Hello,

We build small assembly and test machines, and we need a miniature air-driven gripper with two fingers that open and close in parallel. It will pick up light parts and set them into test sockets. We expect to take 1,000 a year.

Parts weigh up to 0.19 kg and are held from outside. Please allow a friction coefficient of 0.1 and a safety factor of 2. That means 20 N from each finger at 6 bar, measured 20 mm in front of the body. Some parts are held from inside, where half that force will do. Each finger moves 4 mm, both together, at 100 mm/s. Our valves and throttles supply filtered air at 3 to 7 bar through M3 fittings. When a part jams in its socket, a finger must stand 40 N along its length and 0.3 N·m across it.

With fingers, the gripper must fit in 60 mm of length, 50 mm across the finger travel and 30 mm of height, open or closed. It rides on a fast arm, so please keep it under 180 g.

It must fit our present tooling. Some machines hold it flat, with two M3 screws right through it, 31 mm apart. Others hold it from behind, with two M3 screws 23 mm apart and, at right angles to them, two 2 mm dowels 21 mm apart. Our jaws bolt to each finger with two M4 screws 8.5 mm apart, the outer one about 20 mm in front of the body. The faces they sit on are 10 mm apart when closed.

The machines stand indoors, and IP20 is enough. We stop them for upkeep every two million cycles, and any greasing should be possible with the gripper still mounted.

This is a premium component: accuracy and life come before price, though price still counts. The maker is a small precision machine shop. It has no budget for moulds or dies, and one fitter assembles by hand.

Regards

## Design

**What the grip asks of the air**

Holding 0.19 kg at friction 0.1 and a factor of 2 takes 0.19 × 9.81 × 2 / 0.1 = 37 N over both fingers, which agrees with the 20 N each. I allow 40 % for losses in seals, levers and guides. The thrust must then be 40 / 0.6 = 67 N. At 6 bar that is 111 mm², so the bore is 12 mm and gives 68 N.

The fingers also have to pull apart under power, so the cylinder is double-acting. With a 5 mm rod the opening side gives 56 N, or about 17 N a finger.

The worst case isn't the normal grip. If one finger meets the part first, the whole thrust goes through one side, 79 N at 7 bar. I size the drive for that.

**One piston or two**

Two pistons lying across the body, one for each jaw and tied by a pinion, would need bores of about 8.5 mm. They would also double the pistons and seals. One piston on the centre line drives both jaws from one bore, so I take that.

Its motion must turn through a right angle. A 45° wedge with friction 0.1 passes tan(45° − 5.7°) = 0.82 of the force at its face. To pull both ways it also needs undercut ramps. I use two levers on 3 mm shafts instead. Each has a fork for a pin on the piston's yoke and, at a right angle to it, a closed slot for a pin on the slide. Both arms are 6 mm. The pins move in straight lines, so 4 mm of piston gives 4 mm of jaw all the way, with a swing of 34°. Pivot friction costs about 0.1 × 48 N × 1.5 mm out of 34 N × 6 mm, or 4 %. The slots add some towards the open end.

**Long rails in a short body**

The grip acts 20 mm in front of the body, and the lever pushes 9 mm behind its front face. At 40 N, a finger's half of the thrust at 7 bar, this tips the slide with 40 × 29 = 1,160 N·mm.

Slides set end to end could have rails of only about 19 mm, even at the full 50 mm width. Their ends would press with more than 60 N. I lay the slides side by side, so each rail is 37 mm long. The couple then acts over 30 mm, and the force falls to 39 N.

This layout sets the height. The yoke's slot (6.2), two inner walls (1.4 each), two channels (4.5 each) and two outer walls (1.45 each) make a guide 20.9 mm high. With 3 mm cheeks round a 21 mm slot, the body is 27 mm.

**Hard faces where it slides**

A million cycles is 8 km of sliding. Thinly plated aluminium is no track for that, so the channels are in a separate guide of 420 stainless, hardened to 52 HRC and ground. The slides are case-hardened 16MnCr5, ground for 0.03 mm of play, so any slide fits any guide. The front of each rail runs on two 4.5 mm rollers, which share the lever shafts.

The 0.3 N·m load puts about 48 N on a channel's mouth. An inner wall 1.4 mm thick and 10 mm tall, rooted over about 15 mm beside the boss, sees about 100 MPa. With the jaws open, one side of the root takes most of it, and the stress may double. The notch at its 0.2 mm root radius may bring 400 MPa, but at 52 HRC the steel yields above 1,000 MPa and stands that.

**Keeping the piston off the plating**

The piston's rim is 11.7 mm, and only an acetal ring and the O-ring touch the bore. The rod runs in a bronze bush. When one jaw meets the part first, 79 N acts 8.5 mm off centre. Bush and ring are 7 mm apart with the jaws closed, so each carries 95 N, at 7 to 8 MPa. With the jaws open, the slanting fork adds 79 × 4 / 6 = 53 N sideways, and the bush carries about 127 N, or 11 MPa.

That moment, 670 N·mm and up to 740 with the jaws open, also tries to open the joint between rod and yoke. At 0.6 N·m the M3 thread is preloaded to about 1,000 N, which keeps the shoulder shut up to about 850 N·mm. A preload 13 % lower lets it open, so it must be measured, and the torque raised if needed.

The piston stops on nitrile bumpers. It has 0.1 mm of extra travel at each end, to make up for play in the levers.

**Air without outside pipes**

Each M3 port drops through a 0.5 mm orifice into a drilled passage beside the cylinder. A milled crescent opens the passage into its chamber, and a pressed ball closes it at the rear face. The orifices limit the speed if the host has no throttle.

**Fingers that come back square**

Two M3 screws hold each finger, with a hollow dowel round each. The dowels locate the finger, and the screws only clamp. A 40 N grip pries on the screws with about 240 N in all, against roughly 2,000 N of preload in each. The gripping face falls away by 0.05 mm towards the root, so the tips still bear once the guide's play is taken up.

**Making 1,000 a year without tooling**

Everything starts from bar or sheet. The body is 6061 flat bar, bored on the lathe, milled from the rear, front, top and ends, and nickel-plated. Guide, slides, fingers and yoke are milled. Rollers, slide pins, piston, bush, wear ring and cap are turned. Levers, covers and shields are laser-cut, so a change of outline costs no tool. Levers, rollers and slide pins are then hardened and ground.

Shafts, yoke pins, O-rings, circlip, balls and screws are bought. There is no wiring, and the host supplies the hoses.

**Building it and greasing it**

Balls, rod seal and bush go into the body, then the guide, which shuts the bush in. The piston enters from the rear. A 2.5 mm key screws it into the yoke, which the guide keeps from turning. Cap and circlip follow.

Each slide goes in from its end with its lever already pinned on. The rollers drop into nests in the guide, the shafts go through, and a punch stakes the cheeks over them. Shields, covers and fingers come last.

For greasing, the end covers come off and hatches in the shields show both channels. The piston and its seal come out at the rear with the jaws in place.

**Check against the brief**

- Grip of 20 N a finger at 6 bar: 68 × 0.6 / 2 = 20.4 N. The margin is thin and rests on the assumed losses, taken at half stroke. With the jaws open the slots cost another 6 %, which leaves 19 N, so the bore must grow unless the losses prove lower. To be tested.
- Inside grip of half that: about 17 N on the same assumption. To be tested.
- Stroke of 4 mm: the piston travels 4.2 mm and the play takes up to 0.19 mm, which leaves nothing for the bumpers' tolerance. The extra travel must grow by that much. To be tested.
- 100 mm/s: the bore needs 11 cm³/s. I estimate 300 mm/s without throttles. To be tested.
- 3 to 7 bar: at 7 bar, with the jaws open, one shaft may carry 134 N from its lever, about 245 MPa, and a lever's fork sees about 340 MPa. Hardened steel yields above 1,000 MPa, so strength is met for a single load. Fatigue at the fork's root is to be worked out before release. Smooth running at 3 bar is to be tested.
- 40 N along a finger: met. Rollers and shafts pass it to the guide, whose two M2 screws are preloaded to about 600 N each.
- 0.3 N·m across a finger: met by calculation, with the guide's inner wall as above.
- Size: met, at 51 × 44.6 × 27 mm, open or closed.
- Mass under 180 g: the first estimate is 130 g, and adding up the pieces gives nearer 150 g. To be weighed.
- Mountings, ports and jaw threads: met, with through holes 31 mm, rear threads 23 mm, dowels 21 mm and M4 threads 8.5 mm apart. The outer M4 thread is 20.25 mm in front of the body, and the faces are 10 mm apart.
- IP20: met. The widest opening beside a jaw is 9 mm, and the limit is 12.5 mm.
- Two million cycles between greasings: to be tested. Access with the gripper mounted: met.
- Price: not costed. The ground parts will dominate.

Some weak spots stay open. The levers have 0.16 to 0.19 mm of backlash, and need tighter slots if the buyer's sockets can't take it. The rod seal lies behind the guide, so changing it means opening the staked shafts, which need a removable lock instead. A first stroke into an empty cylinder hits the pins and forks harder than any grip, and exhaust throttles hardly slow it, so the host should let the first air in gently. The buyer has yet to say whether it can.

design.py (build123d, millimetres) builds the pieces and their assembly, and ends with product, the parts list, where each made piece names the folder of its shop programs. Its other words: bodies: what moves as one, the first standing still; joins: how the copies of a body hold; joints: a tree, each at 0 in the pose drawn; flexible: thin and springy; stops: copies that meet at the end of a range; loops: pins that close a linkage; couples: gears, screws, belts and cables; order: each copy with the way it comes from, and how far; show: about six seconds of the product at work; stands: false if it is held, hung or bolted down; mounted: what a wall, door or bench holds; set: formed after fitting; along: threaded on before the wire is fixed; carries: the load of its use; yearly: how many are made in a year; spec: the ratings, loads, sizes and flows of such a product; drives: what moves each axis; tools: tool points with their payload. Part 1 of 2:

FILE: design.py
"""Miniature double-acting pneumatic parallel gripper.

A piston is screwed into a yoke. The yoke rocks two levers on two cross shafts, and each lever pushes one of
two slides that run side by side in a hardened guide. A T-shaped finger is screwed to the lug of each slide.
x runs from the fingertips to the rear face, y along the jaws' travel. The jaws are drawn closed.
"""

import math

from build123d import *


# Threads as (major diameter, pitch), and what all holes and edges share
M2, M3, M4 = (2, 0.4), (3, 0.5), (4, 0.7)
M2_CLEAR, M2_MOUTH, M3_CLEAR, M3_MOUTH = 2.4, 2.3, 3.4, 3.3
DRILL_POINT = 140
LEAD_IN = 0.3
EDGE_BREAK = 0.2
PRESS = 0.01  # a pressed pin's hole is reamed this much under it
SLIP = 0.02  # and a locating hole this much over it
PILOT = 0.2  # a reamed hole is drilled this much under it
PLATING = 0.03  # the body's electroless nickel closes a hole by this much; its threads are tapped oversize for it

# Stroke and ratings
STROKE = 4  # of the piston and of each jaw
OVERRUN = 0.1  # the piston goes this much further at each end, so that the jaws keep their stroke through the backlash
WORK_BAR, MOST_BAR = 6, 7
EFFICIENCY = 0.6  # of the greased seals, levers and guides, at half stroke and at the outer blade hole
RUN = 0.03  # play between ground faces that run on each other; any slide fits any guide

# Body: the origin lies in its front face, on the cylinder's axis
BODY_L, BODY_W, BODY_H = 27, 42, 27
BODY_CORNER, BODY_CHAMFER = 0.5, 0.3
AXIS_Z = BODY_H / 2
MOUTH_H = 24  # between the front edges of the cheeks
NOTCH_W, NOTCH_DEPTH = 6, 1.2  # at both ends of the mouth, for the shields' bends
SLOT_H, SLOT_DEPTH = 21, 12.2
BOSS_X, BOSS_D = 9.4, 8.6  # on the slot's floor: holds the rod's seal and bush, and centres the guide
POCKET_Y, POCKET_H, POCKET_DEPTH, POCKET_R = 11.9, 15, 5.5, 3.5  # in the slot's floor: they clear the levers' eyes and save weight
SHAFT_X, SHAFT_Y, SHAFT_D = 3, 14.5, 3
SHAFT_CLEAR = 3.2  # the shafts bear in the guide, and pass freely through the cheeks
PUNCH_D, PUNCH_Z = 1.2, 12.85  # a punch in front of each shaft's end stakes the cheek over it
STAKE_X, STAKE_D = 1.2, 1.6  # the metal that it pushes into the hole's mouth
MOUNT_X, MOUNT_Y = 21, 15.5  # through holes for ISO 4762 M3
MOUNT_SEAT_D, MOUNT_SEAT_MOUTH = 6.5, 7.3
MOUNT_SEAT_DEPTH = 3.5
REAR_THREAD_Y, REAR_THREAD_DEPTH, REAR_DRILL_DEPTH = 11.5, 5, 6.5  # M3 in the rear face
REAR_DOWEL_Z, REAR_DOWEL_DEPTH = 10.5, 3.5  # 2 H7 in the rear face
GUIDE_SCREW_Y, GUIDE_THREAD_DEPTH, GUIDE_DRILL_DEPTH = 9.8, 5.5, 6.2  # M2 in the slot's floor

# Cylinder; BORE_D and GLAND_D hold after plating
BORE_D, BORE_FLOOR = 12, 13.2
ROD_D, ROD_CLEAR = 5, 5.2  # the rod runs in its bush and clears the body
GLAND_D, GLAND_FLOOR = 6.72, 12.5  # open to the front: the rod's O-ring drops in, and is squeezed 12%
THIN_CORD, THIN_GROOVE = 1, 1.4  # O-rings of rod and cap
CAP_D, CAP_T = 14, 2.6
RELIEF_D, RELIEF_RAMP, RELIEF_L = 12.5, 0.5, 0.2  # lets the piston's O-ring pass the rear crescent
CLIP_GROOVE_D, CLIP_GROOVE_W = 14.6, 1.1  # DIN 472 14 x 1

# Air ways: the near port closes the jaws, the far port opens them
PORT_X, PORT_Y, PORT_SEAT_D = 24, 7.75, 4.6  # M3 x 0.5 ports, spot-faced flat for the fitting's 4.5 gasket
PORT_SEAT_DEPTH, PORT_THREAD_DEPTH, PORT_DRILL_DEPTH = 0.3, 4, 4.8
ORIFICE_D = 0.5  # under each port: limits the piston's speed where the host has no throttle
PASSAGE_D, PASSAGE_Z = 1.5, 6
CRESCENT_D, CRESCENT_W, CRESCENT_OFF = 10, 0.7, 4.4  # recess from the bore to a passage
BALL_D, BALL_X = 2, 25.75
BALL_SEAT_D, BALL_SEAT_DEPTH = 1.99, 1.85  # reamed; the ball stops on the passage's rim

# Guide: a channel for each slide, and between them a slot for yoke and levers
GUIDE_X, GUIDE_FLOOR, GUIDE_W, GUIDE_H = 0.6, 11, 40.6, 20.9
CHANNEL_LOW, CHANNEL_HIGH, YOKE_SLOT, GUIDE_ROOT = 4.5, 9, 6.2, 0.2
CHANNEL_Z, CHANNEL_W = (CHANNEL_LOW + CHANNEL_HIGH) / 2, CHANNEL_HIGH - CHANNEL_LOW
NEST_W, NEST_FLOOR = 4.7, 5.35  # in the inner walls: a roller lies there until its shaft comes
SADDLE_X, SADDLE_W = 8.55, 8.7  # across its back: fits over the boss and shuts the rod's bush in
GATE_X, GATE_LOW, GATE_HIGH, GATE_R = 6.95, -2.4, 5.2, 1.6  # at each end, for a slide's dog and a lever's eye

# Pins; shafts and yoke pins are ISO 8734 dowels
PIN_D, PIN_MOUTH = 2, 2.5
PIN_SEAT_D = PIN_D - PRESS
SHAFT_L = 26
YOKE_PIN_L = 5  # pressed in under both faces of the yoke, so that its ends clear the guide's walls
SLIDE_PIN_L, PIN_HEAD_D, PIN_HEAD_H = 5.4, 3.2, 1.8  # its head keeps the lever on, and runs so near the guide's wall that it can't come out

# Lever: a fork and a slotted eye at a right angle, with equal arms
ARM, LEVER_T, LEVER_PLAY = 6, 2, 0.1
HUB_R, FORK_TIP, FORK_TIP_W, EYE_END = 2.2, 7.9, 3.9, 7.35
FORK_W, FORK_ROOT, SLOT_END = PIN_D + 0.05, 5.75, 7.5
WEB_R, PRONG_R, FORK_LEAD_R, FORK_BEVEL = 3, 0.3, 0.5, 0.4
RUNNING_BORE, HUB_MOUTH = SHAFT_D + RUN, 3.5  # of lever and roller, on the m6 shaft

# Yoke: its middle stands forward of its pins, to leave room for the rod's bush
YOKE_T, YOKE_H = 4.2, 6
YOKE_CRANK, YOKE_KNEE_Y, YOKE_KNEE_R = 0.8, 4.4, 5
YOKE_PIN_Y = SHAFT_Y - ARM
CLEVIS_W, CLEVIS_ROOT = 2.4, 6

# Piston: only its wear ring and its O-ring touch the bore
PISTON_T, PISTON_RIM_D = 4.3, 11.7
PISTON_CORD, PISTON_GROOVE_D, PISTON_GROOVE_W = 1.5, 9.35, 3.1  # the O-ring is squeezed 11%
PISTON_SEAL_BORE, CAP_SEAL_BORE = 9, 12
WEAR_RING_W, WEAR_RING_PLAY, WEAR_RING_SLIT = 1.2, 0.05, 0.5  # behind the O-ring, in the same groove
BUMPER_D, BUMPER_BORE, BUMPER_T = 8, 4.8, 0.5  # stretched on the rod; the bumpers leave air a way to the piston's faces
PAD_D, PAD_T, PAD_SEAT_D, PAD_SEAT_DEPTH = 6, 1.5, 5.8, 1.2  # the rear bumper, in the cap
PISTON_X = BORE_FLOOR + OVERRUN + BUMPER_T + PISTON_T / 2  # its middle
ROD_SHOULDER = PISTON_X - SHAFT_X + YOKE_CRANK - YOKE_T / 2  # this and the rod's end: from the piston's middle
ROD_END = ROD_SHOULDER + YOKE_T
UNDERCUT_D, UNDERCUT_W = 2.2, 1.1  # behind the rod's M3 thread
SOCKET_AF, SOCKET_DEPTH, SOCKET_DRILL, SOCKET_DRILL_DEPTH = 2.55, 2.5, 2.6, 3.3  # for a 2.5 hexagon key
ROD_RAMP = 0.4  # leads the rod into its O-ring

# Rod bush: its flange lies on the boss, and its end shuts the gland
BUSH_D, BUSH_FLANGE_D, BUSH_FLANGE_T = GLAND_D - SLIP, 8.4, 0.8
BUSH_L = GLAND_FLOOR - THIN_GROOVE - BOSS_X

# Cap and circlip: drawn as the air holds them, against the groove's rear wall
CAP_PLAY, CAP_GROOVE_D, KNOB_D, KNOB_H = 0.08, 12.4, 5, 1.6
CLIP_T, CLIP_LUG, CLIP_BACK, CLIP_HOLE, CLIP_GAP = 1, 3.7, 1.9, 1.7, 3.6
PAD_X = PISTON_X + PISTON_T / 2 + STROKE + OVERRUN
CAP_X = PAD_X + PAD_T - PAD_SEAT_DEPTH
CLIP_X = CAP_X + CAP_T
CLIP_GROOVE_X = CLIP_X + CLIP_T - CLIP_GROOVE_W
CAP_SEAT_X = CLIP_GROOVE_X - CAP_T
RELIEF_X = CAP_SEAT_X - RELIEF_L

# Rollers: each reaches from the lever to the guide's outer wall
ROLLER_D, END_PLAY = 4.5, 0.05
ROLLER_L = CHANNEL_HIGH - LEVER_T / 2 - 2 * END_PLAY

# Finger: its outline lies in XY, its gripping face on z = 0
FINGER_T, FINGER_GAP = 6, 10
FINGER_CORNER, FINGER_CHAMFER = 0.3, 0.15
BAR_BACK, BAR_FRONT, BAR_L = -0.5, -7.5, 24
TIP_X, BLADE_W = -24, 7.5
BLADE_TOE = 0.05  # the gripping face falls away toward the root, so that the tips still bear when the grip takes up the play
BLADE_HOLE_X, BLADE_PITCH, BLADE_MOUTH = -20.25, 8.5, 4.4
SCREW_X, SCREW_Z, SCREW_PITCH = -3.9, 3.3, 6
SPARE_X, SPARE_Z, SPARE_PITCH = -3, -3, 5.5
DOWEL_D, DOWEL_BORE, DOWEL_L, DOWEL_CHAMFER = 4, 3.2, 3, 0.1  # a hollow dowel round each screw: the two clock the finger
DOWEL_IN_LUG, DOWEL_IN_FINGER = DOWEL_L / 2, 1.7  # depths of their seats
DOWEL_SPARE = 0.6  # a dowel's hole is drilled this much deeper than it is reamed

# Slide: drawn as the upper one
LUG_FRONT, LUG_W, LUG_CORNER, LUG_SEAT_CORNER, LUG_CHAMFER = -6.5, 9.6, 0.5, 0.3, 0.3
LUG_BACK, LUG_ROOT = -0.3, 0.5
LUG_GAP = 0.4  # the two lugs pass each other without touching
RAIL_FRONT, RAIL_BACK = SHAFT_X + ROLLER_D / 2, GUIDE_FLOOR - RUN
RAIL_LOW, RAIL_HIGH = CHANNEL_LOW + RUN / 2, CHANNEL_HIGH - RUN / 2
RAIL_END_GAP, RAIL_CORNER, RAIL_LEAD, NECK_R = 0.5, 1, 0.4, 4.2
RAIL_NEAR, RAIL_FAR = -BODY_W / 2 + RAIL_END_GAP + STROKE, BODY_W / 2 - RAIL_END_GAP
LUG_NEAR = -FINGER_GAP / 2
LUG_FAR = LUG_NEAR + LUG_W
WELL_X, WELL_D = 5.5, 6  # through the neck: holds grease for both walls of the channel
SLIDE_PIN_X = SHAFT_X + ARM
DOG_FRONT, DOG_W, DOG_LOW = 7.1, 4, LEVER_T / 2 + LEVER_PLAY  # carries the pin right up to the lever
PIN_DEPTH = SLIDE_PIN_L - 2 * DOG_LOW  # the pin stops on the end of its reamed seat
DOG_SEAT_D = PIN_D - 2 * PRESS  # still grips the pin after the quench

# End cover and dust shield
COVER_L, COVER_H, COVER_T, COVER_CORNER, COVER_EDGE = 26.7, 26.4, 0.8, 0.6, 0.2
COVER_SCREW_X, COVER_SCREW_Z, COVER_SINK = 20.5, 6, 4.4
COVER_HOLE = 3.1  # wide, so that the countersink leaves a land
COVER_THREAD_DEPTH = BODY_W / 2 - MOUNT_Y  # it runs out into the mounting hole
SHIELD_T, SHIELD_W, SHIELD_BEND, WINDOW_W = 0.5, 23.6, 0.5, 19
SHIELD_L, SHIELD_HOLE = 26.4, 3.4  # the holes clear the screws' cones
HATCH_X, HATCH_L, HATCH_W, HATCH_R = 10, 14, 18, 2  # in the long leg: lets a grease nozzle reach both channels
SHIELD_Y = BODY_W / 2 + SHIELD_T
SHIELD_LIP = SHIELD_Y - WINDOW_W / 2

# Screws
CAP_SCREW_HEAD_D, CAP_SCREW_HEAD_H, CAP_SCREW_KEY, CAP_SCREW_EDGE = 5.5, 3, 2.5, 0.5
CAP_SCREW_L = 12
FLAT_SCREW_HEAD_D, FLAT_SCREW_HEAD_H, CROSS_L, CROSS_W = 3.8, 1.2, 2.6, 0.6
CROSS_TURNS = (12, 30)
FLAT_SCREW_L = 4
PAN_SCREW_HEAD_D, PAN_SCREW_HEAD_H, PAN_SCREW_EDGE, PAN_SCREW_L = 4, 1.6, 0.85, 6

SIDES = (-1, 1)
UP = (Align.CENTER, Align.CENTER, Align.MIN)
SCREW_ZS = (SCREW_Z, SCREW_Z + SCREW_PITCH)
SPARE_ZS = (SPARE_Z, SPARE_Z - SPARE_PITCH)
BLADE_HOLE_XS = (BLADE_HOLE_X, BLADE_HOLE_X + BLADE_PITCH)
PASSAGE_ANGLE = math.atan2(PASSAGE_Z, PORT_Y)
CRESCENT_Y, CRESCENT_Z = CRESCENT_OFF * math.cos(PASSAGE_ANGLE), CRESCENT_OFF * math.sin(PASSAGE_ANGLE)
AIR_WAYS = ((-1, RELIEF_X), (1, BORE_FLOOR))  # the port's side, and where its passage ends


def tap_drill(thread):
    return thread[0] - thread[1]


def point_length(d):
    return d / 2 / math.tan(math.radians(DRILL_POINT / 2))


def drilling(*steps, mouth=0):
    """A blind hole down -Z, from (diameter, depth) steps that each end in the drill's point; mouth: its 90 degree chamfer."""
    with BuildPart() as hole:
        for d, depth in steps:
            with Locations((0, 0, -depth)):
                Cylinder(d / 2, depth, align=UP)
                Cone(d / 2, 0, point_length(d), align=UP, rotation=(180, 0, 0))
        if mouth:
            Cone(mouth / 2, 0, mouth / 2, align=UP, rotation=(180, 0, 0))
    return hole.part


def countersink(mouth):
    """A 90 degree cone down -Z."""
    with BuildPart() as cone:
        Cone(mouth / 2, 0, mouth / 2, align=UP, rotation=(180, 0, 0))
    return cone.part


def facing(origin, outward):
    """The place of a hole's mouth in a face that looks along outward."""
    return Plane(origin, z_dir=outward).location


def make_body(staked=True):
    """Staking follows once the shafts are in; until then their holes are open."""
    top, end = BODY_H / 2, BODY_W / 2
    with BuildPart() as body:
        with BuildSketch(Plane.YZ):
            RectangleRounded(BODY_W, BODY_H, BODY_CORNER)
        extrude(amount=BODY_L)
        ends = body.edges().group_by(Axis.X)
        chamfer(ends[0] + ends[-1], BODY_CHAMFER)

        # The seat for the shields' lips, the slot for the guide, and the boss on its floor
        for depth, height in ((SHIELD_T, MOUTH_H), (SLOT_DEPTH, SLOT_H)):
            with BuildSketch(Plane.YZ):
                Rectangle(BODY_W, height)
            extrude(amount=depth, mode=Mode.SUBTRACT)
        with BuildSketch(Plane.YZ.offset(BOSS_X)):
            Circle(BOSS_D / 2)
        extrude(amount=SLOT_DEPTH - BOSS_X)

        # At both ends, a notch for the shield's bend and a pocket in the floor
        with BuildSketch(Plane.YZ):
            with GridLocations(BODY_W, 0, 2, 1):
                SlotOverall(MOUTH_H, NOTCH_W, rotation=90)
        extrude(amount=NOTCH_DEPTH, mode=Mode.SUBTRACT)
        with BuildSketch(Plane.YZ.offset(SLOT_DEPTH)):
            with GridLocations(BODY_W, 0, 2, 1):
                RectangleRounded(BODY_W - 2 * POCKET_Y, POCKET_H, POCKET_R)
        extrude(amount=POCKET_DEPTH, mode=Mode.SUBTRACT)

        # Gland, rod hole, cylinder, cap seat and circlip groove
        gland, rod, bore, seat = (GLAND_D + PLATING) / 2, ROD_CLEAR / 2, (BORE_D + PLATING) / 2, CAP_D / 2
        with BuildSketch(Plane.XY):
            Polygon((BOSS_X, 0), (BODY_L, 0), (BODY_L, seat + EDGE_BREAK), (BODY_L - 2 * EDGE_BREAK, seat),
                    (CLIP_X + CLIP_T, seat), (CLIP_X + CLIP_T, CLIP_GROOVE_D / 2), (CLIP_GROOVE_X, CLIP_GROOVE_D / 2), (CLIP_GROOVE_X - LEAD_IN, seat),
                    (CAP_SEAT_X, seat), (CAP_SEAT_X, RELIEF_D / 2), (RELIEF_X, RELIEF_D / 2), (RELIEF_X - RELIEF_RAMP, bore), (BORE_FLOOR, bore),
                    (BORE_FLOOR, rod + EDGE_BREAK), (BORE_FLOOR - EDGE_BREAK, rod), (GLAND_FLOOR, rod), (GLAND_FLOOR, gland),
                    (BOSS_X + LEAD_IN, gland), (BOSS_X, gland + LEAD_IN), align=None)
        revolve(axis=Axis.X, mode=Mode.SUBTRACT)

        # Each port drops through an orifice to a passage, which a ball shuts at the rear and a crescent opens into its chamber
        for side, x in AIR_WAYS:
            with BuildSketch(Plane.YZ.offset(x)):
                with Locations((side * CRESCENT_Y, CRESCENT_Z)):
                    Circle(CRESCENT_D / 2)
            extrude(amount=CRESCENT_W, mode=Mode.SUBTRACT)
            with Locations(facing((BODY_L, side * PORT_Y, PASSAGE_Z), (1, 0, 0))):
                add(drilling((BALL_D - PILOT, BALL_SEAT_DEPTH), (PASSAGE_D, BODY_L - x - LEAD_IN), mouth=BALL_D + LEAD_IN), mode=Mode.SUBTRACT)
                Hole(BALL_SEAT_D / 2, BALL_SEAT_DEPTH)
            with Locations((PORT_X, side * PORT_Y, top)):
                add(drilling((tap_drill(M3), PORT_DRILL_DEPTH), (ORIFICE_D, top - PASSAGE_Z), mouth=M3_MOUTH + 2 * PORT_SEAT_DEPTH), mode=Mode.SUBTRACT)
                CounterBoreHole(M3[0] / 2, PORT_SEAT_D / 2, PORT_SEAT_DEPTH, PORT_THREAD_DEPTH)

        # Mounting: counterbored holes from the top, threads and dowel holes in the rear face
        with Locations(*[(MOUNT_X, side * MOUNT_Y, top) for side in SIDES]):
            CounterBoreHole(M3_CLEAR / 2, MOUNT_SEAT_D / 2, MOUNT_SEAT_DEPTH)
            Cone(MOUNT_SEAT_MOUTH / 2, MOUNT_SEAT_D / 2, (MOUNT_SEAT_MOUTH - MOUNT_SEAT_D) / 2, align=UP, rotation=(180, 0, 0), mode=Mode.SUBTRACT)
        with Locations(*[facing((BODY_L, side * REAR_THREAD_Y, 0), (1, 0, 0)) for side in SIDES]):
            add(drilling((tap_drill(M3), REAR_DRILL_DEPTH), mouth=M3_MOUTH), mode=Mode.SUBTRACT)
            Hole(M3[0] / 2, REAR_THREAD_DEPTH)
        with Locations(*[facing((BODY_L, 0, side * REAR_DOWEL_Z), (1, 0, 0)) for side in SIDES]):
            add(drilling((PIN_D - PILOT, REAR_DOWEL_DEPTH + DOWEL_SPARE), mouth=PIN_MOUTH), mode=Mode.SUBTRACT)
            Hole((PIN_D + PLATING) / 2, REAR_DOWEL_DEPTH)

        # Threads for the guide
        with Locations(*[facing((SLOT_DEPTH, side * GUIDE_SCREW_Y, 0), (-1, 0, 0)) for side in SIDES]):
            add(drilling((tap_drill(M2), GUIDE_DRILL_DEPTH), mouth=M2_MOUTH), mode=Mode.SUBTRACT)
            Hole(M2[0] / 2, GUIDE_THREAD_DEPTH)

        # Shaft holes through both cheeks, and the punch marks with the metal that they push over the shafts' ends
        with Locations(*[(SHAFT_X, side * SHAFT_Y, top) for side in SIDES]):
            CounterSinkHole(SHAFT_CLEAR / 2, SHAFT_CLEAR / 2 + EDGE_BREAK, counter_sink_angle=90)
        if staked:
            with Locations(*[facing((STAKE_X, side * SHAFT_Y, cheek * SHAFT_L / 2), (0, 0, cheek)) for side in SIDES for cheek in SIDES]):
                Cylinder(STAKE_D / 2, top - SHAFT_L / 2, align=UP)
            with Locations(*[facing((0, side * SHAFT_Y, cheek * PUNCH_Z), (-1, 0, 0)) for side in SIDES for cheek in SIDES]):
                add(countersink(PUNCH_D), mode=Mode.SUBTRACT)

        # Threads for the end covers
        with Locations(*[facing((COVER_SCREW_X, side * end, row * COVER_SCREW_Z), (0, side, 0)) for side in SIDES for row in SIDES]):
            Hole(M2[0] / 2, COVER_THREAD_DEPTH)
    return body.part


def make_guide():
    """Each slide runs between two ground walls, the channel's floor and two rollers, whose shafts bear in the outer walls."""
    from_front = (Align.MIN, Align.CENTER)
    with BuildPart() as gate:
        with BuildSketch(Plane.YZ.offset(GATE_X)):
            with Locations((-POCKET_Y, GATE_LOW)):
                RectangleRounded(GUIDE_W / 2, GATE_HIGH - GATE_LOW, GATE_R, align=(Align.MAX, Align.MIN))
        extrude(amount=SLOT_DEPTH)
        fillet(gate.edges().group_by(Axis.X)[0], GUIDE_ROOT)
    with BuildPart() as guide:
        with BuildSketch(Plane.XZ) as section:
            with Locations((GUIDE_X, 0)):
                Rectangle(SLOT_DEPTH - GUIDE_X, GUIDE_H, align=from_front)
            for z, width in ((-CHANNEL_Z, CHANNEL_W), (0, YOKE_SLOT), (CHANNEL_Z, CHANNEL_W)):
                with Locations((GUIDE_X, z)):
                    Rectangle(GUIDE_FLOOR - GUIDE_X, width, align=from_front, mode=Mode.SUBTRACT)
            fillet(section.vertices().group_by(Axis.X)[1], GUIDE_ROOT)
            corners = section.vertices().group_by(Axis.X)
            chamfer(corners[0].sort_by(Axis.Y)[1:-1] + corners[-1], LEAD_IN)
        extrude(amount=GUIDE_W / 2, both=True)

        # Nests for the rollers, the saddle for the boss, and a gate at each end
        with BuildSketch():
            with Locations(*[(0, side * SHAFT_Y) for side in SIDES]):
                RectangleRounded(2 * NEST_FLOOR, NEST_W, GUIDE_ROOT)
        extrude(amount=CHANNEL_Z, both=True, mode=Mode.SUBTRACT)
        with BuildSketch():
            with Locations((SADDLE_X, 0)):
                RectangleRounded(SLOT_DEPTH, SADDLE_W, GUIDE_ROOT, align=from_front)
            with Locations(*[(SLOT_DEPTH, side * SADDLE_W / 2) for side in SIDES]):
                RegularPolygon(LEAD_IN, 4)
        extrude(amount=GUIDE_H, both=True, mode=Mode.SUBTRACT)
        with Locations(Rot(0, 0, 0), Rot(180, 0, 0)):
            add(gate.part, mode=Mode.SUBTRACT)

        with Locations(*[facing((SHAFT_X, side * SHAFT_Y, wall * GUIDE_H / 2), (0, 0, wall)) for side in SIDES for wall in SIDES]):
            CounterSinkHole((SHAFT_D + SLIP) / 2, HUB_MOUTH / 2, GUIDE_H / 2, counter_sink_angle=90)
        with Locations(*[facing((SLOT_DEPTH, side * GUIDE_SCREW_Y, 0), (1, 0, 0)) for side in SIDES]):
            Hole(M2_CLEAR / 2)
    return guide.part


def make_end_cover():
    with BuildPart() as cover:
        with BuildSketch():
            RectangleRounded(COVER_L, COVER_H, COVER_CORNER, align=(Align.MIN, Align.CENTER))
        extrude(amount=COVER_T)
        fillet(cover.edges().group_by(Axis.Z)[-1], COVER_EDGE)
        with Locations(*[(COVER_SCREW_X, row * COVER_SCREW_Z, COVER_T) for row in SIDES]):
            CounterSinkHole(COVER_HOLE / 2, COVER_SINK / 2, counter_sink_angle=90)
    return cover.part


def make_shield():
    """The long leg lies under the end cover; the lip rests on both cheeks, and closes the slot beside the fingers."""
    with BuildPart() as shield:
        with BuildSketch(Plane.XZ) as section:
            Polygon((0, 0), (SHIELD_L, 0), (SHIELD_L, SHIELD_T), (SHIELD_T, SHIELD_T), (SHIELD_T, SHIELD_LIP), (0, SHIELD_LIP), align=None)
            fillet(section.vertices().sort_by_distance((SHIELD_T, SHIELD_T, 0))[0], SHIELD_BEND)
            fillet(section.vertices().sort_by_distance((0, 0, 0))[0], SHIELD_BEND + SHIELD_T)
        extrude(amount=SHIELD_W / 2, both=True)
        with BuildSketch():
            with Locations((HATCH_X, 0)):
                RectangleRounded(HATCH_L, HATCH_W, HATCH_R)
        extrude(amount=SHIELD_T, mode=Mode.SUBTRACT)
        with Locations(*[(COVER_SCREW_X, row * COVER_SCREW_Z, 0) for row in SIDES]):
            Hole(SHIELD_HOLE / 2)
    return shield.part


def make_finger():
    with BuildPart() as finger:
        with BuildSketch() as plan:
            with Locations((BAR_BACK, 0)):
                Rectangle(BAR_BACK - BAR_FRONT, BAR_L, align=(Align.MAX, Align.CENTER))
                Rectangle(BAR_BACK - TIP_X, BLADE_W, align=(Align.MAX, Align.CENTER))
            corners = plan.vertices()
            fillet(corners.group_by(Axis.X)[0] + corners.group_by(Axis.Y)[0] + corners.group_by(Axis.Y)[-1], FINGER_CORNER)
        extrude(amount=FINGER_T)
        faces = finger.edges().group_by(Axis.Z)
        chamfer(faces[0] + faces[-1], FINGER_CHAMFER)
        with BuildSketch(Plane.XZ):
            Polygon((TIP_X, 0), (BAR_FRONT, 0), (BAR_FRONT, BLADE_TOE), align=None)
        extrude(amount=BLADE_W, both=True, mode=Mode.SUBTRACT)

        # M4 for the user's jaws, two spare M3, and two clearance holes for its own screws
        for places, d, mouth in (([(x, 0) for x in BLADE_HOLE_XS], M4[0], BLADE_MOUTH),
                                 ([(SPARE_X, y) for y in SPARE_ZS], M3[0], M3_MOUTH),
                                 ([(SCREW_X, y) for y in SCREW_ZS], M3_CLEAR, M3_CLEAR + EDGE_BREAK)):
            for z, outward in ((0, -1), (FINGER_T, 1)):
                with Locations(*[facing((x, y, z), (0, 0, outward)) for x, y in places]):
                    CounterSinkHole(d / 2, mouth / 2, counter_sink_angle=90)
        with Locations(*[facing((SCREW_X, y, 0), (0, 0, -1)) for y in SCREW_ZS]):
            CounterSinkHole((DOWEL_D + SLIP) / 2, DOWEL_D / 2 + EDGE_BREAK, DOWEL_IN_FINGER, counter_sink_angle=90)
            Hole((DOWEL_D - PILOT) / 2, DOWEL_IN_FINGER + DOWEL_SPARE)
    return finger.part


def make_slide():
    """The rail runs behind both rollers; a neck leads between them to the lug that carries the finger, and a dog reaches to the lever."""
    with BuildPart() as slide:
        with BuildSketch(Plane.XY.offset(RAIL_LOW)) as plan:
            Polygon((LUG_BACK, LUG_NEAR), (RAIL_FRONT, LUG_NEAR), (RAIL_FRONT, RAIL_NEAR), (RAIL_BACK, RAIL_NEAR),
                    (RAIL_BACK, RAIL_FAR), (RAIL_FRONT, RAIL_FAR), (RAIL_FRONT, LUG_FAR), (LUG_BACK, LUG_FAR), align=None)
            fillet(plan.vertices().group_by(Axis.X)[1].sort_by(Axis.Y)[1:3], NECK_R)
            corners = plan.vertices().group_by(Axis.Y)
            fillet(corners[0] + corners[-1], RAIL_CORNER)
            with Locations((WELL_X, LUG_NEAR + LUG_W / 2)):
                Circle(WELL_D / 2, mode=Mode.SUBTRACT)
        extrude(amount=RAIL_HIGH - RAIL_LOW)

        # Chamfers that lead the rail's ends along its channel, and keep its back edges off the channel's roots
        with BuildSketch(Plane.YZ):
            with Locations(*[(RAIL_FAR, z) for z in (RAIL_LOW, RAIL_HIGH)], (RAIL_NEAR, RAIL_HIGH)):
                RegularPolygon(RAIL_LEAD, 4)
        extrude(amount=SLOT_DEPTH, mode=Mode.SUBTRACT)
        with BuildSketch(Plane.XZ):
            with Locations(*[(RAIL_BACK, z) for z in (RAIL_LOW, RAIL_HIGH)]):
                RegularPolygon(LEAD_IN, 4)
        extrude(amount=BODY_W, both=True, mode=Mode.SUBTRACT)

        with BuildSketch(Plane.XY.offset(DOG_LOW)) as dog:
            with Locations((DOG_FRONT, RAIL_NEAR)):
                Rectangle(RAIL_BACK - DOG_FRONT, DOG_W, align=(Align.MIN, Align.MIN))
            fillet(dog.vertices().sort_by_distance((RAIL_BACK, RAIL_NEAR, 0))[0], RAIL_CORNER)
        extrude(amount=CHANNEL_Z - DOG_LOW)
        with BuildSketch(Plane.XY.offset(LUG_GAP / 2)) as lug:
            with Locations((LUG_FRONT, LUG_NEAR)):
                Rectangle(LUG_BACK - LUG_FRONT, LUG_W, align=(Align.MIN, Align.MIN))
            for y, radius in ((LUG_NEAR, LUG_SEAT_CORNER), (LUG_FAR, LUG_CORNER)):
                fillet(lug.vertices().sort_by_distance((LUG_FRONT, y, 0))[0], radius)
        extrude(amount=(BAR_L - LUG_GAP) / 2)
        fillet(slide.edges().filter_by(Axis.Y).filter_by_position(Axis.X, LUG_BACK - LUG_ROOT, LUG_BACK + LUG_ROOT).sort_by(Axis.Z)[1:3], LUG_ROOT)
        with BuildSketch(Plane.XZ):
            with Locations((LUG_FRONT, BAR_L / 2)):
                RegularPolygon(LUG_CHAMFER, 4)
        extrude(amount=LUG_W, both=True, mode=Mode.SUBTRACT)

        with Locations(facing((SLIDE_PIN_X, -SHAFT_Y, DOG_LOW), (0, 0, -1))):
            add(drilling((PIN_D - PILOT, PIN_DEPTH + DOWEL_SPARE), mouth=PIN_MOUTH), mode=Mode.SUBTRACT)
            Hole(DOG_SEAT_D / 2, PIN_DEPTH)
        with Locations(*[facing((SCREW_X, LUG_NEAR, z), (0, -1, 0)) for z in SCREW_ZS]):
            CounterSinkHole((DOWEL_D - PRESS) / 2, DOWEL_D / 2 + DOWEL_CHAMFER, DOWEL_IN_LUG, counter_sink_angle=90)
            CounterBoreHole(M3[0] / 2, (DOWEL_D - PILOT) / 2, DOWEL_IN_LUG + DOWEL_SPARE, LUG_W)
    return slide.part


def make_lever():
    """The fork along y takes the yoke's pin; the slot along x is closed round the slide's."""
    tip = FORK_TIP_W / 2
    with BuildPart() as lever:
        with BuildSketch() as plan:
            Polygon((-HUB_R, -HUB_R), (EYE_END, -HUB_R), (EYE_END, HUB_R), (HUB_R, HUB_R),
                    (HUB_R, FORK_ROOT), (tip, FORK_TIP), (-tip, FORK_TIP), (-HUB_R, FORK_ROOT), align=None)
            fillet(plan.vertices().sort_by_distance((-HUB_R, -HUB_R, 0))[0], HUB_R)
            fillet(plan.vertices().sort_by_distance((HUB_R, HUB_R, 0))[0], WEB_R)
            fillet(plan.vertices().group_by(Axis.Y)[-1], PRONG_R)
            with Locations((EYE_END, 0)):
                Circle(HUB_R)
            with Locations(((FORK_ROOT + SLOT_END) / 2, 0)):
                SlotCenterToCenter(SLOT_END - FORK_ROOT, FORK_W, mode=Mode.SUBTRACT)
            with Locations((0, FORK_TIP)):
                SlotCenterToCenter(2 * (FORK_TIP - FORK_ROOT), FORK_W, rotation=90, mode=Mode.SUBTRACT)
            fillet(plan.vertices().group_by(Axis.Y)[-1].sort_by(Axis.X)[1:3], FORK_LEAD_R)
            Circle(RUNNING_BORE / 2, mode=Mode.SUBTRACT)
        extrude(amount=LEVER_T / 2, both=True)
        with BuildSketch(Plane.YZ):  # bevels that lead the fork into the yoke's clevis
            with Locations(*[(FORK_TIP, face * LEVER_T / 2) for face in SIDES]):
                RegularPolygon(FORK_BEVEL, 4)
        extrude(amount=HUB_R, both=True, mode=Mode.SUBTRACT)
        with Locations(*[facing((0, 0, face * LEVER_T / 2), (0, 0, face)) for face in SIDES]):
            add(countersink(HUB_MOUTH), mode=Mode.SUBTRACT)
    return lever.part


def make_slide_pin():
    """The shank runs down from the head, which stands on z = 0."""
    shank, head = PIN_D / 2, PIN_HEAD_D / 2
    with BuildPart() as pin:
        with BuildSketch(Plane.XZ):
            Polygon((0, -SLIDE_PIN_L), (shank - DOWEL_CHAMFER / 2, -SLIDE_PIN_L), (shank, LEAD_IN - SLIDE_PIN_L), (shank, 0),
                    (head, 0), (head, PIN_HEAD_H), (0, PIN_HEAD_H), align=None)
        revolve(axis=Axis.Z)
    return pin.part


def yoke_plan():
    """Corners of the yoke's outline as (x, y, radius); its pins stand on x = 0."""
    half, end = YOKE_T / 2, YOKE_PIN_Y + YOKE_T / 2
    far = [(-half - YOKE_CRANK, YOKE_KNEE_Y, YOKE_KNEE_R), (-half, YOKE_PIN_Y - 1, YOKE_KNEE_R), (-half, end, half - EDGE_BREAK),
           (half, end, half - EDGE_BREAK), (half, YOKE_PIN_Y - 1, YOKE_KNEE_R), (half - YOKE_CRANK, YOKE_KNEE_Y, YOKE_KNEE_R)]
    return far + [(x, -y, radius) for x, y, radius in far[::-1]]


def make_yoke():
    """A cross head with a clevis for a lever at each end. The guide's inner walls keep it from turning."""
    with BuildPart() as yoke:
        with BuildSketch() as plan:
            Polygon(*[(x, y) for x, y, _ in yoke_plan()[::-1]], align=None)
            for x, y, radius in yoke_plan():
                fillet(plan.vertices().sort_by_distance((x, y, 0))[0], radius)
        extrude(amount=YOKE_H / 2, both=True)
        with BuildSketch(Plane.YZ):
            with Locations(*[(side * (CLEVIS_ROOT + YOKE_T), 0) for side in SIDES]):
                Rectangle(2 * YOKE_T, CLEVIS_W)
        extrude(amount=YOKE_T, both=True, mode=Mode.SUBTRACT)
        with Locations(facing((YOKE_T / 2 - YOKE_CRANK, 0, 0), (1, 0, 0))):
            CounterSinkHole(M3[0] / 2, M3_MOUTH / 2, counter_sink_angle=90)
        with Locations(*[facing((0, side * YOKE_PIN_Y, -YOKE_H / 2), (0, 0, -1)) for side in SIDES]):
            CounterSinkHole(PIN_SEAT_D / 2, PIN_MOUTH / 2, counter_sink_angle=90)
    return yoke.part


def make_piston():
    """Piston and rod in one; z runs from the piston's middle to the rod's end. A key from the rear screws it into the yoke."""
    rim, rod, thread, neck = PISTON_RIM_D / 2, (ROD_D - RUN) / 2, M3[0] / 2, UNDERCUT_D / 2
    face, groove = PISTON_T / 2, PISTON_GROOVE_W / 2
    with BuildPart() as piston:
        with BuildSketch(Plane.XZ):
            Polygon((0, -face), (rim - EDGE_BREAK, -face), (rim, EDGE_BREAK - face),
                    (rim, -groove), (PISTON_GROOVE_D / 2, -groove), (PISTON_GROOVE_D / 2, groove), (rim, groove),
                    (rim, face - EDGE_BREAK), (rim - EDGE_BREAK, face), (rod, face),
                    (rod, ROD_SHOULDER - ROD_RAMP), (rod - EDGE_BREAK, ROD_SHOULDER), (neck, ROD_SHOULDER), (neck, ROD_SHOULDER + UNDERCUT_W),
                    (thread, ROD_SHOULDER + UNDERCUT_W), (thread, ROD_END - LEAD_IN), (thread - LEAD_IN, ROD_END), (0, ROD_END), align=None)
        revolve(axis=Axis.Z)
        with Locations(facing((0, 0, -face), (0, 0, -1))):
            add(drilling((SOCKET_DRILL, SOCKET_DRILL_DEPTH), mouth=SOCKET_DRILL + 2 * LEAD_IN), mode=Mode.SUBTRACT)
        with BuildSketch(Plane.XY.offset(-face)):
            RegularPolygon(SOCKET_AF / 2, 6, major_radius=False)
        extrude(amount=SOCKET_DEPTH, mode=Mode.SUBTRACT)
    return piston.part


def make_wear_ring():
    """Slit, so that it springs over the piston's rim."""
    with BuildPart() as band:
        with BuildSketch():
            Circle((BORE_D - WEAR_RING_PLAY) / 2)
            Circle(PISTON_GROOVE_D / 2, mode=Mode.SUBTRACT)
            Rectangle(BORE_D, WEAR_RING_SLIT, align=(Align.MIN, Align.CENTER), mode=Mode.SUBTRACT)
        extrude(amount=WEAR_RING_W)
    return band.part


def make_rod_bush():
    """The flange's seat lies on z = 0, and the spigot stands on it."""
    bore, spigot, flange = ROD_D / 2, BUSH_D / 2, BUSH_FLANGE_D / 2
    with BuildPart() as bush:
        with BuildSketch(Plane.XZ):
            Polygon((bore, -BUSH_FLANGE_T), (flange, -BUSH_FLANGE_T), (flange, 0), (spigot, 0), (spigot, BUSH_L - DOWEL_CHAMFER),
                    (spigot - DOWEL_CHAMFER, BUSH_L), (bore + DOWEL_CHAMFER, BUSH_L), (bore, BUSH_L - DOWEL_CHAMFER), align=None)
        revolve(axis=Axis.Z)
    return bush.part


def make_front_bumper():
    with BuildPart() as bumper:
        Cylinder(BUMPER_D / 2, BUMPER_T, align=UP)
        Hole(BUMPER_BORE / 2)
    return bumper.part


def make_rear_bumper():
    with BuildPart() as bumper:
        Cylinder(PAD_D / 2, PAD_T, align=UP)
    return bumper.part


def make_cap():
    rim, land, seat = (CAP_D - CAP_PLAY) / 2, (CAP_T - THIN_GROOVE) / 2, PAD_SEAT_D / 2
    with BuildPart() as cap:
        with BuildSketch(Plane.XZ):
            Polygon((0, PAD_SEAT_DEPTH), (seat, PAD_SEAT_DEPTH), (seat, LEAD_IN), (seat + LEAD_IN, 0),
                    (rim - LEAD_IN, 0), (rim, LEAD_IN), (rim, land), (CAP_GROOVE_D / 2, land), (CAP_GROOVE_D / 2, CAP_T - land),
                    (rim, CAP_T - land), (rim, CAP_T), (KNOB_D / 2, CAP_T), (KNOB_D / 2, CAP_T + KNOB_H - LEAD_IN),
                    (KNOB_D / 2 - LEAD_IN, CAP_T + KNOB_H), (0, CAP_T + KNOB_H), align=None)
        revolve(axis=Axis.Z)
    return cap.part


def ring(d, bore, length, outer_chamfer, inner_chamfer):
    with BuildPart() as piece:
        Cylinder(d / 2, length, align=UP)
        chamfer(piece.edges().filter_by(GeomType.CIRCLE), outer_chamfer)
        with Locations(facing((0, 0, 0), (0, 0, -1)), (0, 0, length)):
            CounterSinkHole(bore / 2, bore / 2 + inner_chamfer, counter_sink_angle=90)
    return piece.part


def make_roller():
    return ring(ROLLER_D, RUNNING_BORE, ROLLER_L, EDGE_BREAK, LEAD_IN)


def make_finger_dowel():
    return ring(DOWEL_D, DOWEL_BORE, DOWEL_L, DOWEL_CHAMFER, DOWEL_CHAMFER / 2)


# Bought parts


def dowel(d, length):
    """ISO 8734, with its 15 degree lead on z = 0."""
    lead = d / 6
    with BuildPart() as pin:
        with Locations((0, 0, lead)):
            Cylinder(d / 2, length - lead, align=UP)
        fillet(pin.edges().sort_by(Axis.Z)[-1], 0.08 * d)
        Cone(d / 2 - lead * math.tan(math.radians(15)), d / 2, lead, align=UP)
    return pin.part


def make_shaft():
    return dowel(SHAFT_D, SHAFT_L)


def make_yoke_pin():
    return dowel(PIN_D, YOKE_PIN_L)


def o_ring(bore, cord):
    with BuildPart() as seal:
        Torus((bore + cord) / 2, cord / 2)
    return seal.part


def make_piston_seal():
    return o_ring(PISTON_SEAL_BORE, PISTON_CORD)


def make_rod_seal():
    return o_ring(ROD_D, THIN_CORD)


def make_cap_seal():
    return o_ring(CAP_SEAL_BORE, THIN_CORD)


def make_ball():
    with BuildPart() as ball:
        Sphere(BALL_D / 2)
    return ball.part


def make_circlip():
    """DIN 472, sprung into its groove."""
    outer = CLIP_GROOVE_D / 2
    reach, across = outer - CLIP_LUG + CLIP_HOLE, CLIP_GAP / 2 + CLIP_HOLE
    turn = math.asin(across / reach)
    with BuildPart() as clip:
        with BuildSketch() as flat:
            Circle(outer + CLIP_BACK)
            with Locations((0, -0.2 * CLIP_BACK)):
                Circle(outer - 0.8 * CLIP_BACK, mode=Mode.SUBTRACT)
            with Locations(Location((0, 0, 0), (0, 0, math.degrees(turn)))):
                with Locations((-CLIP_GAP / 4, -outer)):
                    Rectangle(2 * CLIP_HOLE + CLIP_GAP / 2, 2 * CLIP_LUG)
            mirror(about=Plane.YZ)
            Circle(outer, mode=Mode.INTERSECT)
            Rectangle(CLIP_GAP, 2 * outer, align=(Align.CENTER, Align.MAX), mode=Mode.SUBTRACT)
            fillet(flat.vertices(), 0.2 * CLIP_BACK)
            with Locations(*[(side * across, -reach * math.cos(turn)) for side in SIDES]):
                Circle(CLIP_HOLE / 2, mode=Mode.SUBTRACT)
        extrude(amount=CLIP_T)
    return clip.part


def make_finger_screw():
    """ISO 4762."""
    with BuildPart() as screw:
        Cylinder(CAP_SCREW_HEAD_D / 2, CAP_SCREW_HEAD_H, align=UP)
        fillet(screw.edges().sort_by(Axis.Z)[-1], CAP_SCREW_EDGE)
        Cylinder(M3[0] / 2, CAP_SCREW_L, align=UP, rotation=(180, 0, 0))
        chamfer(screw.edges().sort_by(Axis.Z)[0], LEAD_IN)
        with BuildSketch(Plane.XY.offset(CAP_SCREW_HEAD_H)):
            RegularPolygon(CAP_SCREW_KEY / 2, 6, major_radius=False, rotation=30)
        extrude(amount=-0.55 * CAP_SCREW_HEAD_H, mode=Mode.SUBTRACT)
        with Locations((0, 0, CAP_SCREW_HEAD_H)):
            add(countersink(CAP_SCREW_KEY + 2 * EDGE_BREAK), mode=Mode.SUBTRACT)
    return screw.part


def cross_recess():
    """Down from z = 0, for an M2 screw."""
    with BuildPart() as recess:
        Cone(CROSS_L / 2, CROSS_W / 2 + EDGE_BREAK, FLAT_SCREW_HEAD_H, align=UP, rotation=(180, 0, 0))
        with BuildSketch():
            Rectangle(2 * CROSS_L, CROSS_W)
            Rectangle(CROSS_W, 2 * CROSS_L)
        extrude(amount=-FLAT_SCREW_HEAD_H, mode=Mode.INTERSECT)
    return recess.part


def make_cover_screw():
    """ISO 7046."""
    head, shank = FLAT_SCREW_HEAD_D / 2, M2[0] / 2
    with BuildPart() as screw:
        with BuildSketch(Plane.XZ):
            Polygon((0, -FLAT_SCREW_L), (shank - EDGE_BREAK, -FLAT_SCREW_L), (shank, EDGE_BREAK - FLAT_SCREW_L), (shank, -FLAT_SCREW_HEAD_H),
                    (head, head - shank - FLAT_SCREW_HEAD_H), (head, 0), (0, 0), align=None)
        revolve(axis=Axis.Z)
        add(cross_recess(), mode=Mode.SUBTRACT)
    return screw.part


def make_guide_screw():
    """ISO 7045."""
    with BuildPart() as screw:
        Cylinder(PAN_SCREW_HEAD_D / 2, PAN_SCREW_HEAD_H, align=UP)
        fillet(screw.edges().sort_by(Axis.Z)[-1], PAN_SCREW_EDGE)
        Cylinder(M2[0] / 2, PAN_SCREW_L, align=UP, rotation=(180, 0, 0))
        chamfer(screw.edges().sort_by(Axis.Z)[0], EDGE_BREAK)
        with Locations((0, 0, PAN_SCREW_HEAD_H)):
            add(cross_recess(), mode=Mode.SUBTRACT)
    return screw.part

if __name__ == "__main__":
    slide, finger, lever, roller, guide_screw = make_slide(), make_finger(), make_lever(), make_roller(), make_guide_screw()
    cover, shield, cover_screw, finger_screw = make_end_cover(), make_shield(), make_cover_screw(), make_finger_screw()
    shaft, slide_pin, yoke_pin, finger_dowel, ball = make_shaft(), make_slide_pin(), make_yoke_pin(), make_finger_dowel(), make_ball()

    middle = Location((0, 0, AXIS_Z))
    halves = (middle, middle * Rot(180, 0, 0))  # the far half is the near one, turned about the cylinder's axis
    outward, inward, rearward, forward, down = Rot(90, 0, 0), Rot(-90, 0, 0), Rot(0, 90, 0), Rot(0, -90, 0), Rot(180, 0, 0)
    piston = middle * Pos(PISTON_X, 0, 0) * forward
    stacks = [middle * Pos(SHAFT_X, side * SHAFT_Y, 0) * way for side in SIDES for way in (Location(), down)]
    cover_seats = [Pos(COVER_SCREW_X, -SHIELD_Y - COVER_T, row * COVER_SCREW_Z) * outward * Rot(0, 0, turn) for row, turn in zip((1, -1), CROSS_TURNS)]

    assembly = Compound(children=[
        middle * make_body(),  # Body-1
        middle * make_guide(),  # Guide-1
        *[middle * Pos(GUIDE_FLOOR, side * GUIDE_SCREW_Y, 0) * forward * guide_screw for side in SIDES],  # Guide screw
        *[half * Pos(0, -SHIELD_Y, 0) * inward * shield for half in halves],  # Shield
        *[half * Pos(0, -SHIELD_Y, 0) * outward * cover for half in halves],  # End cover
        *[half * seat * cover_screw for half in halves for seat in cover_seats],  # Cover screw
        *[middle * Pos(SHAFT_X, side * SHAFT_Y, -SHAFT_L / 2) * shaft for side in SIDES],  # Shaft
        *[stack * Pos(0, 0, LEVER_T / 2 + END_PLAY) * roller for stack in stacks],  # Roller
        middle * Pos(GLAND_FLOOR - THIN_GROOVE / 2, 0, 0) * rearward * make_rod_seal(),  # Rod seal-1
        middle * Pos(BOSS_X, 0, 0) * rearward * make_rod_bush(),  # Rod bush-1
        middle * Pos(PAD_X, 0, 0) * rearward * make_rear_bumper(),  # Rear bumper-1
        middle * Pos(CAP_X, 0, 0) * rearward * make_cap(),  # Cap-1
        middle * Pos(CAP_X + CAP_T / 2, 0, 0) * rearward * make_cap_seal(),  # Cap seal-1
        middle * Pos(CLIP_X, 0, 0) * rearward * Rot(0, 0, 90) * make_circlip(),  # Circlip-1
        *[middle * Pos(BALL_X, side * PORT_Y, PASSAGE_Z) * ball for side in SIDES],  # Ball
        piston * make_piston(),  # Piston-1
        piston * Pos(0, 0, WEAR_RING_W / 2) * make_piston_seal(),  # Piston seal-1
        piston * Pos(0, 0, -PISTON_GROOVE_W / 2) * make_wear_ring(),  # Wear ring-1
        piston * Pos(0, 0, PISTON_T / 2) * make_front_bumper(),  # Front bumper-1
        middle * Pos(SHAFT_X, 0, 0) * make_yoke(),  # Yoke-1
        *[middle * Pos(SHAFT_X, side * YOKE_PIN_Y, YOKE_PIN_L / 2) * down * yoke_pin for side in SIDES],  # Yoke pin
        *[half * Pos(SHAFT_X, -SHAFT_Y, 0) * lever for half in halves],  # Lever
        *[half * slide for half in halves],  # Slide
        *[half * Pos(SLIDE_PIN_X, -SHAFT_Y, -DOG_LOW) * down * slide_pin for half in halves],  # Slide pin
        *[half * Pos(SCREW_X, LUG_NEAR + DOWEL_IN_LUG, z) * outward * finger_dowel for half in halves for z in SCREW_ZS],  # Finger dowel
        *[half * Pos(0, LUG_NEAR, 0) * outward * finger for half in halves],  # Finger
        *[half * Pos(SCREW_X, LUG_NEAR - FINGER_T, z) * outward * finger_screw for half in halves for z in SCREW_ZS],  # Finger screw
    ])

TRAVEL = [-OVERRUN, STROKE + OVERRUN]
SWING = [math.degrees(math.atan(end / ARM)) for end in TRAVEL]
PISTON_AREA = math.pi / 4 * BORE_D**2
THRUST = PISTON_AREA * WORK_BAR / 10  # 68 N closing; the rod's side opens with 56 N
PAYLOAD_KG = 0.19  # gripped from outside with 40 N in all: friction 0.1, safety factor 2
JAW_PULL, JAW_MOMENT = 40, 300  # N along a blade, N mm across it
HALVES = ((1, "near", -1), (2, "far", 1))  # the copies' number, the name, and the side in y
GRIP_POINTS = {n: [BLADE_HOLE_X, side * FINGER_GAP / 2, AXIS_Z] for n, _, side in HALVES}
ROLLERS = (("Roller-1", -1, "near jaw", "Slide-1"), ("Roller-2", -1, "far jaw", "Slide-2"), ("Roller-3", 1, "near jaw", "Slide-1"), ("Roller-4", 1, "far jaw", "Slide-2"))
HARD_PIN = {"material": "hardened steel, 60 HRC", "finish": "ground steel"}
NITRILE = {"material": "rubber NBR", "finish": "black rubber"}
NICKEL = "nickel"

product = {
    "name": "Miniature pneumatic parallel gripper",
    "yearly": 1000,
    "pieces": {
        "Body": {"folder": "body", "material": "aluminium 6061-T6", "finish": NICKEL, "set": True},
        "Guide": {"folder": "guide", "material": "stainless steel 420", "finish": "ground steel"},
        "End cover": {"folder": "end_cover", "material": "steel DC01", "finish": NICKEL},
        "Shield": {"folder": "shield", "material": "stainless steel 304", "finish": "stainless steel"},
        "Finger": {"folder": "finger", "material": "alloy steel 42CrMo4", "finish": NICKEL},
        "Slide": {"folder": "slide", "material": "case-hardening steel 16MnCr5", "finish": NICKEL},
        "Lever": {"folder": "lever", "material": "tool steel O1", "finish": "blackened steel"},
        "Yoke": {"folder": "yoke", "material": "alloy steel 42CrMo4", "finish": "blackened steel",
                 "threads": [{"male": False, "d": M3[0], "pitch": M3[1], "from": [YOKE_T / 2 - YOKE_CRANK, 0, 0], "to": [-YOKE_T / 2 - YOKE_CRANK, 0, 0]}]},
        "Piston": {"folder": "piston", "material": "stainless steel 420", "finish": "stainless steel",  # 1.4021 QT800, bought quenched and tempered
                   "threads": [{"male": True, "d": M3[0], "pitch": M3[1], "from": [0, 0, ROD_END], "to": [0, 0, ROD_SHOULDER + UNDERCUT_W]}]},
        "Cap": {"folder": "cap", "material": "aluminium 6061-T6", "finish": "anodised aluminium"},
        "Roller": {"folder": "roller", "material": "bearing steel 100Cr6", "finish": "ground steel"},
        "Slide pin": {"folder": "slide_pin", "material": "bearing steel 100Cr6", "finish": "ground steel"},
        "Finger dowel": {"folder": "finger_dowel", "material": "stainless steel 303", "finish": "stainless steel"},
        "Rod bush": {"folder": "rod_bush", "material": "phosphor bronze", "finish": "bronze"},
        "Wear ring": {"folder": "wear_ring", "material": "acetal (POM)", "finish": "white plastic", "flexible": True},
        "Front bumper": {"folder": "front_bumper", **NITRILE},  # both bumpers: 90 Shore A
        "Rear bumper": {"folder": "rear_bumper", **NITRILE},
        "Shaft": {"bought": f"hardened dowel pin {SHAFT_D} m6 x {SHAFT_L}, steel, ISO 8734", "grams": 1.44, **HARD_PIN},
        "Yoke pin": {"bought": f"hardened dowel pin {PIN_D} m6 x {YOKE_PIN_L}, steel, ISO 8734", "grams": 0.12, **HARD_PIN},
        "Piston seal": {"bought": f"ORING {PISTON_SEAL_BORE}x{PISTON_CORD}", **NITRILE},
        "Rod seal": {"bought": f"ORING {ROD_D}x{THIN_CORD}", **NITRILE},
        "Cap seal": {"bought": f"ORING {CAP_SEAL_BORE}x{THIN_CORD}", **NITRILE},
        "Circlip": {"bought": f"bore circlip DIN 472 {CAP_D} x {CLIP_T}, groove {CLIP_GROOVE_D} x {CLIP_GROOVE_W}", "material": "spring steel", "finish": "blackened spring steel", "grams": 0.52, "flexible": True},
        "Ball": {"bought": f"BALL {BALL_D}", "material": "stainless steel 316", "finish": "stainless steel"},
        "Guide screw": {"bought": f"ISO7045 M2x{PAN_SCREW_L}"},
        "Finger screw": {"bought": f"ISO4762 M3x{CAP_SCREW_L}", "finish": "blackened steel"},
        "Cover screw": {"bought": f"countersunk cross-recess screw ISO 7046 M2 x {FLAT_SCREW_L}", "material": "steel", "finish": NICKEL, "grams": 0.15,
                        "threads": [{"male": True, "d": M2[0], "pitch": M2[1], "from": [0, 0, -FLAT_SCREW_HEAD_H], "to": [0, 0, -FLAT_SCREW_L]}]},
    },
    "bodies": {
        "frame": ["Body-1"],
        "piston": ["Piston-1", "Piston seal-1", "Wear ring-1", "Front bumper-1", "Yoke-1", "Yoke pin-1", "Yoke pin-2"],
        "near lever": ["Lever-1"],
        "far lever": ["Lever-2"],
        "near jaw": ["Slide-1", "Slide pin-1", "Finger dowel-1", "Finger dowel-2", "Finger-1", "Finger screw-1", "Finger screw-2"],
        "far jaw": ["Slide-2", "Slide pin-2", "Finger dowel-3", "Finger dowel-4", "Finger-2", "Finger screw-3", "Finger screw-4"],
        **{roller.lower(): [roller] for roller, *_ in ROLLERS},
    },
    # Medium threadlocker also holds the finger screws (1.2 N m), the rod (0.6), the guide screws (0.25) and the cover screws (0.15), and seals the balls
    "joins": [
        *[[f"Ball-{n}", "Body-1", "press"] for n in (1, 2)],
        *[["Body-1", f"Shaft-{n}", "stake"] for n in (1, 2)],
        *[[f"Yoke pin-{n}", "Yoke-1", "press"] for n in (1, 2)],
        *[[f"Slide pin-{n}", f"Slide-{n}", "press"] for n in (1, 2)],
        *[[f"Finger dowel-{k}", f"Slide-{n}", "press"] for n in (1, 2) for k in (2 * n - 1, 2 * n)],
        ["Front bumper-1", "Piston-1", "press"],
        ["Rear bumper-1", "Cap-1", "press"],
    ],
    "joints": [
        {"name": "piston", "type": "slide", "on": "frame", "moves": "piston", "at": [PISTON_X, 0, AXIS_Z], "axis": [1, 0, 0], "range": TRAVEL},
        *[{"name": f"{half} lever", "type": "hinge", "on": "frame", "moves": f"{half} lever", "at": [SHAFT_X, side * SHAFT_Y, AXIS_Z], "axis": [0, 0, side], "range": SWING}
          for _, half, side in HALVES],
        *[{"name": f"{half} jaw", "type": "slide", "on": "frame", "moves": f"{half} jaw", "at": [SLIDE_PIN_X, 0, AXIS_Z - side * CHANNEL_Z], "axis": [0, side, 0], "range": TRAVEL}
          for _, half, side in HALVES],
        *[{"name": roller.lower(), "type": "hinge", "on": "frame", "moves": roller.lower(), "at": [SHAFT_X, side * SHAFT_Y, AXIS_Z], "axis": [0, 0, 1]} for roller, side, *_ in ROLLERS],
    ],
    "stops": [
        {"joint": "piston", "at": TRAVEL[0], "between": ["Front bumper-1", "Body-1"]},
        {"joint": "piston", "at": TRAVEL[1], "between": ["Piston-1", "Rear bumper-1"]},
    ],
    "loops": [
        *[{"type": "slot", "between": [f"{half} lever", "piston"], "at": [SHAFT_X, side * YOKE_PIN_Y, AXIS_Z], "axis": [0, 0, 1], "along": [0, 1, 0]} for _, half, side in HALVES],
        *[{"type": "slot", "between": [f"{half} lever", f"{half} jaw"], "at": [SLIDE_PIN_X, side * SHAFT_Y, AXIS_Z], "axis": [0, 0, 1], "along": [1, 0, 0]} for _, half, side in HALVES],
    ],
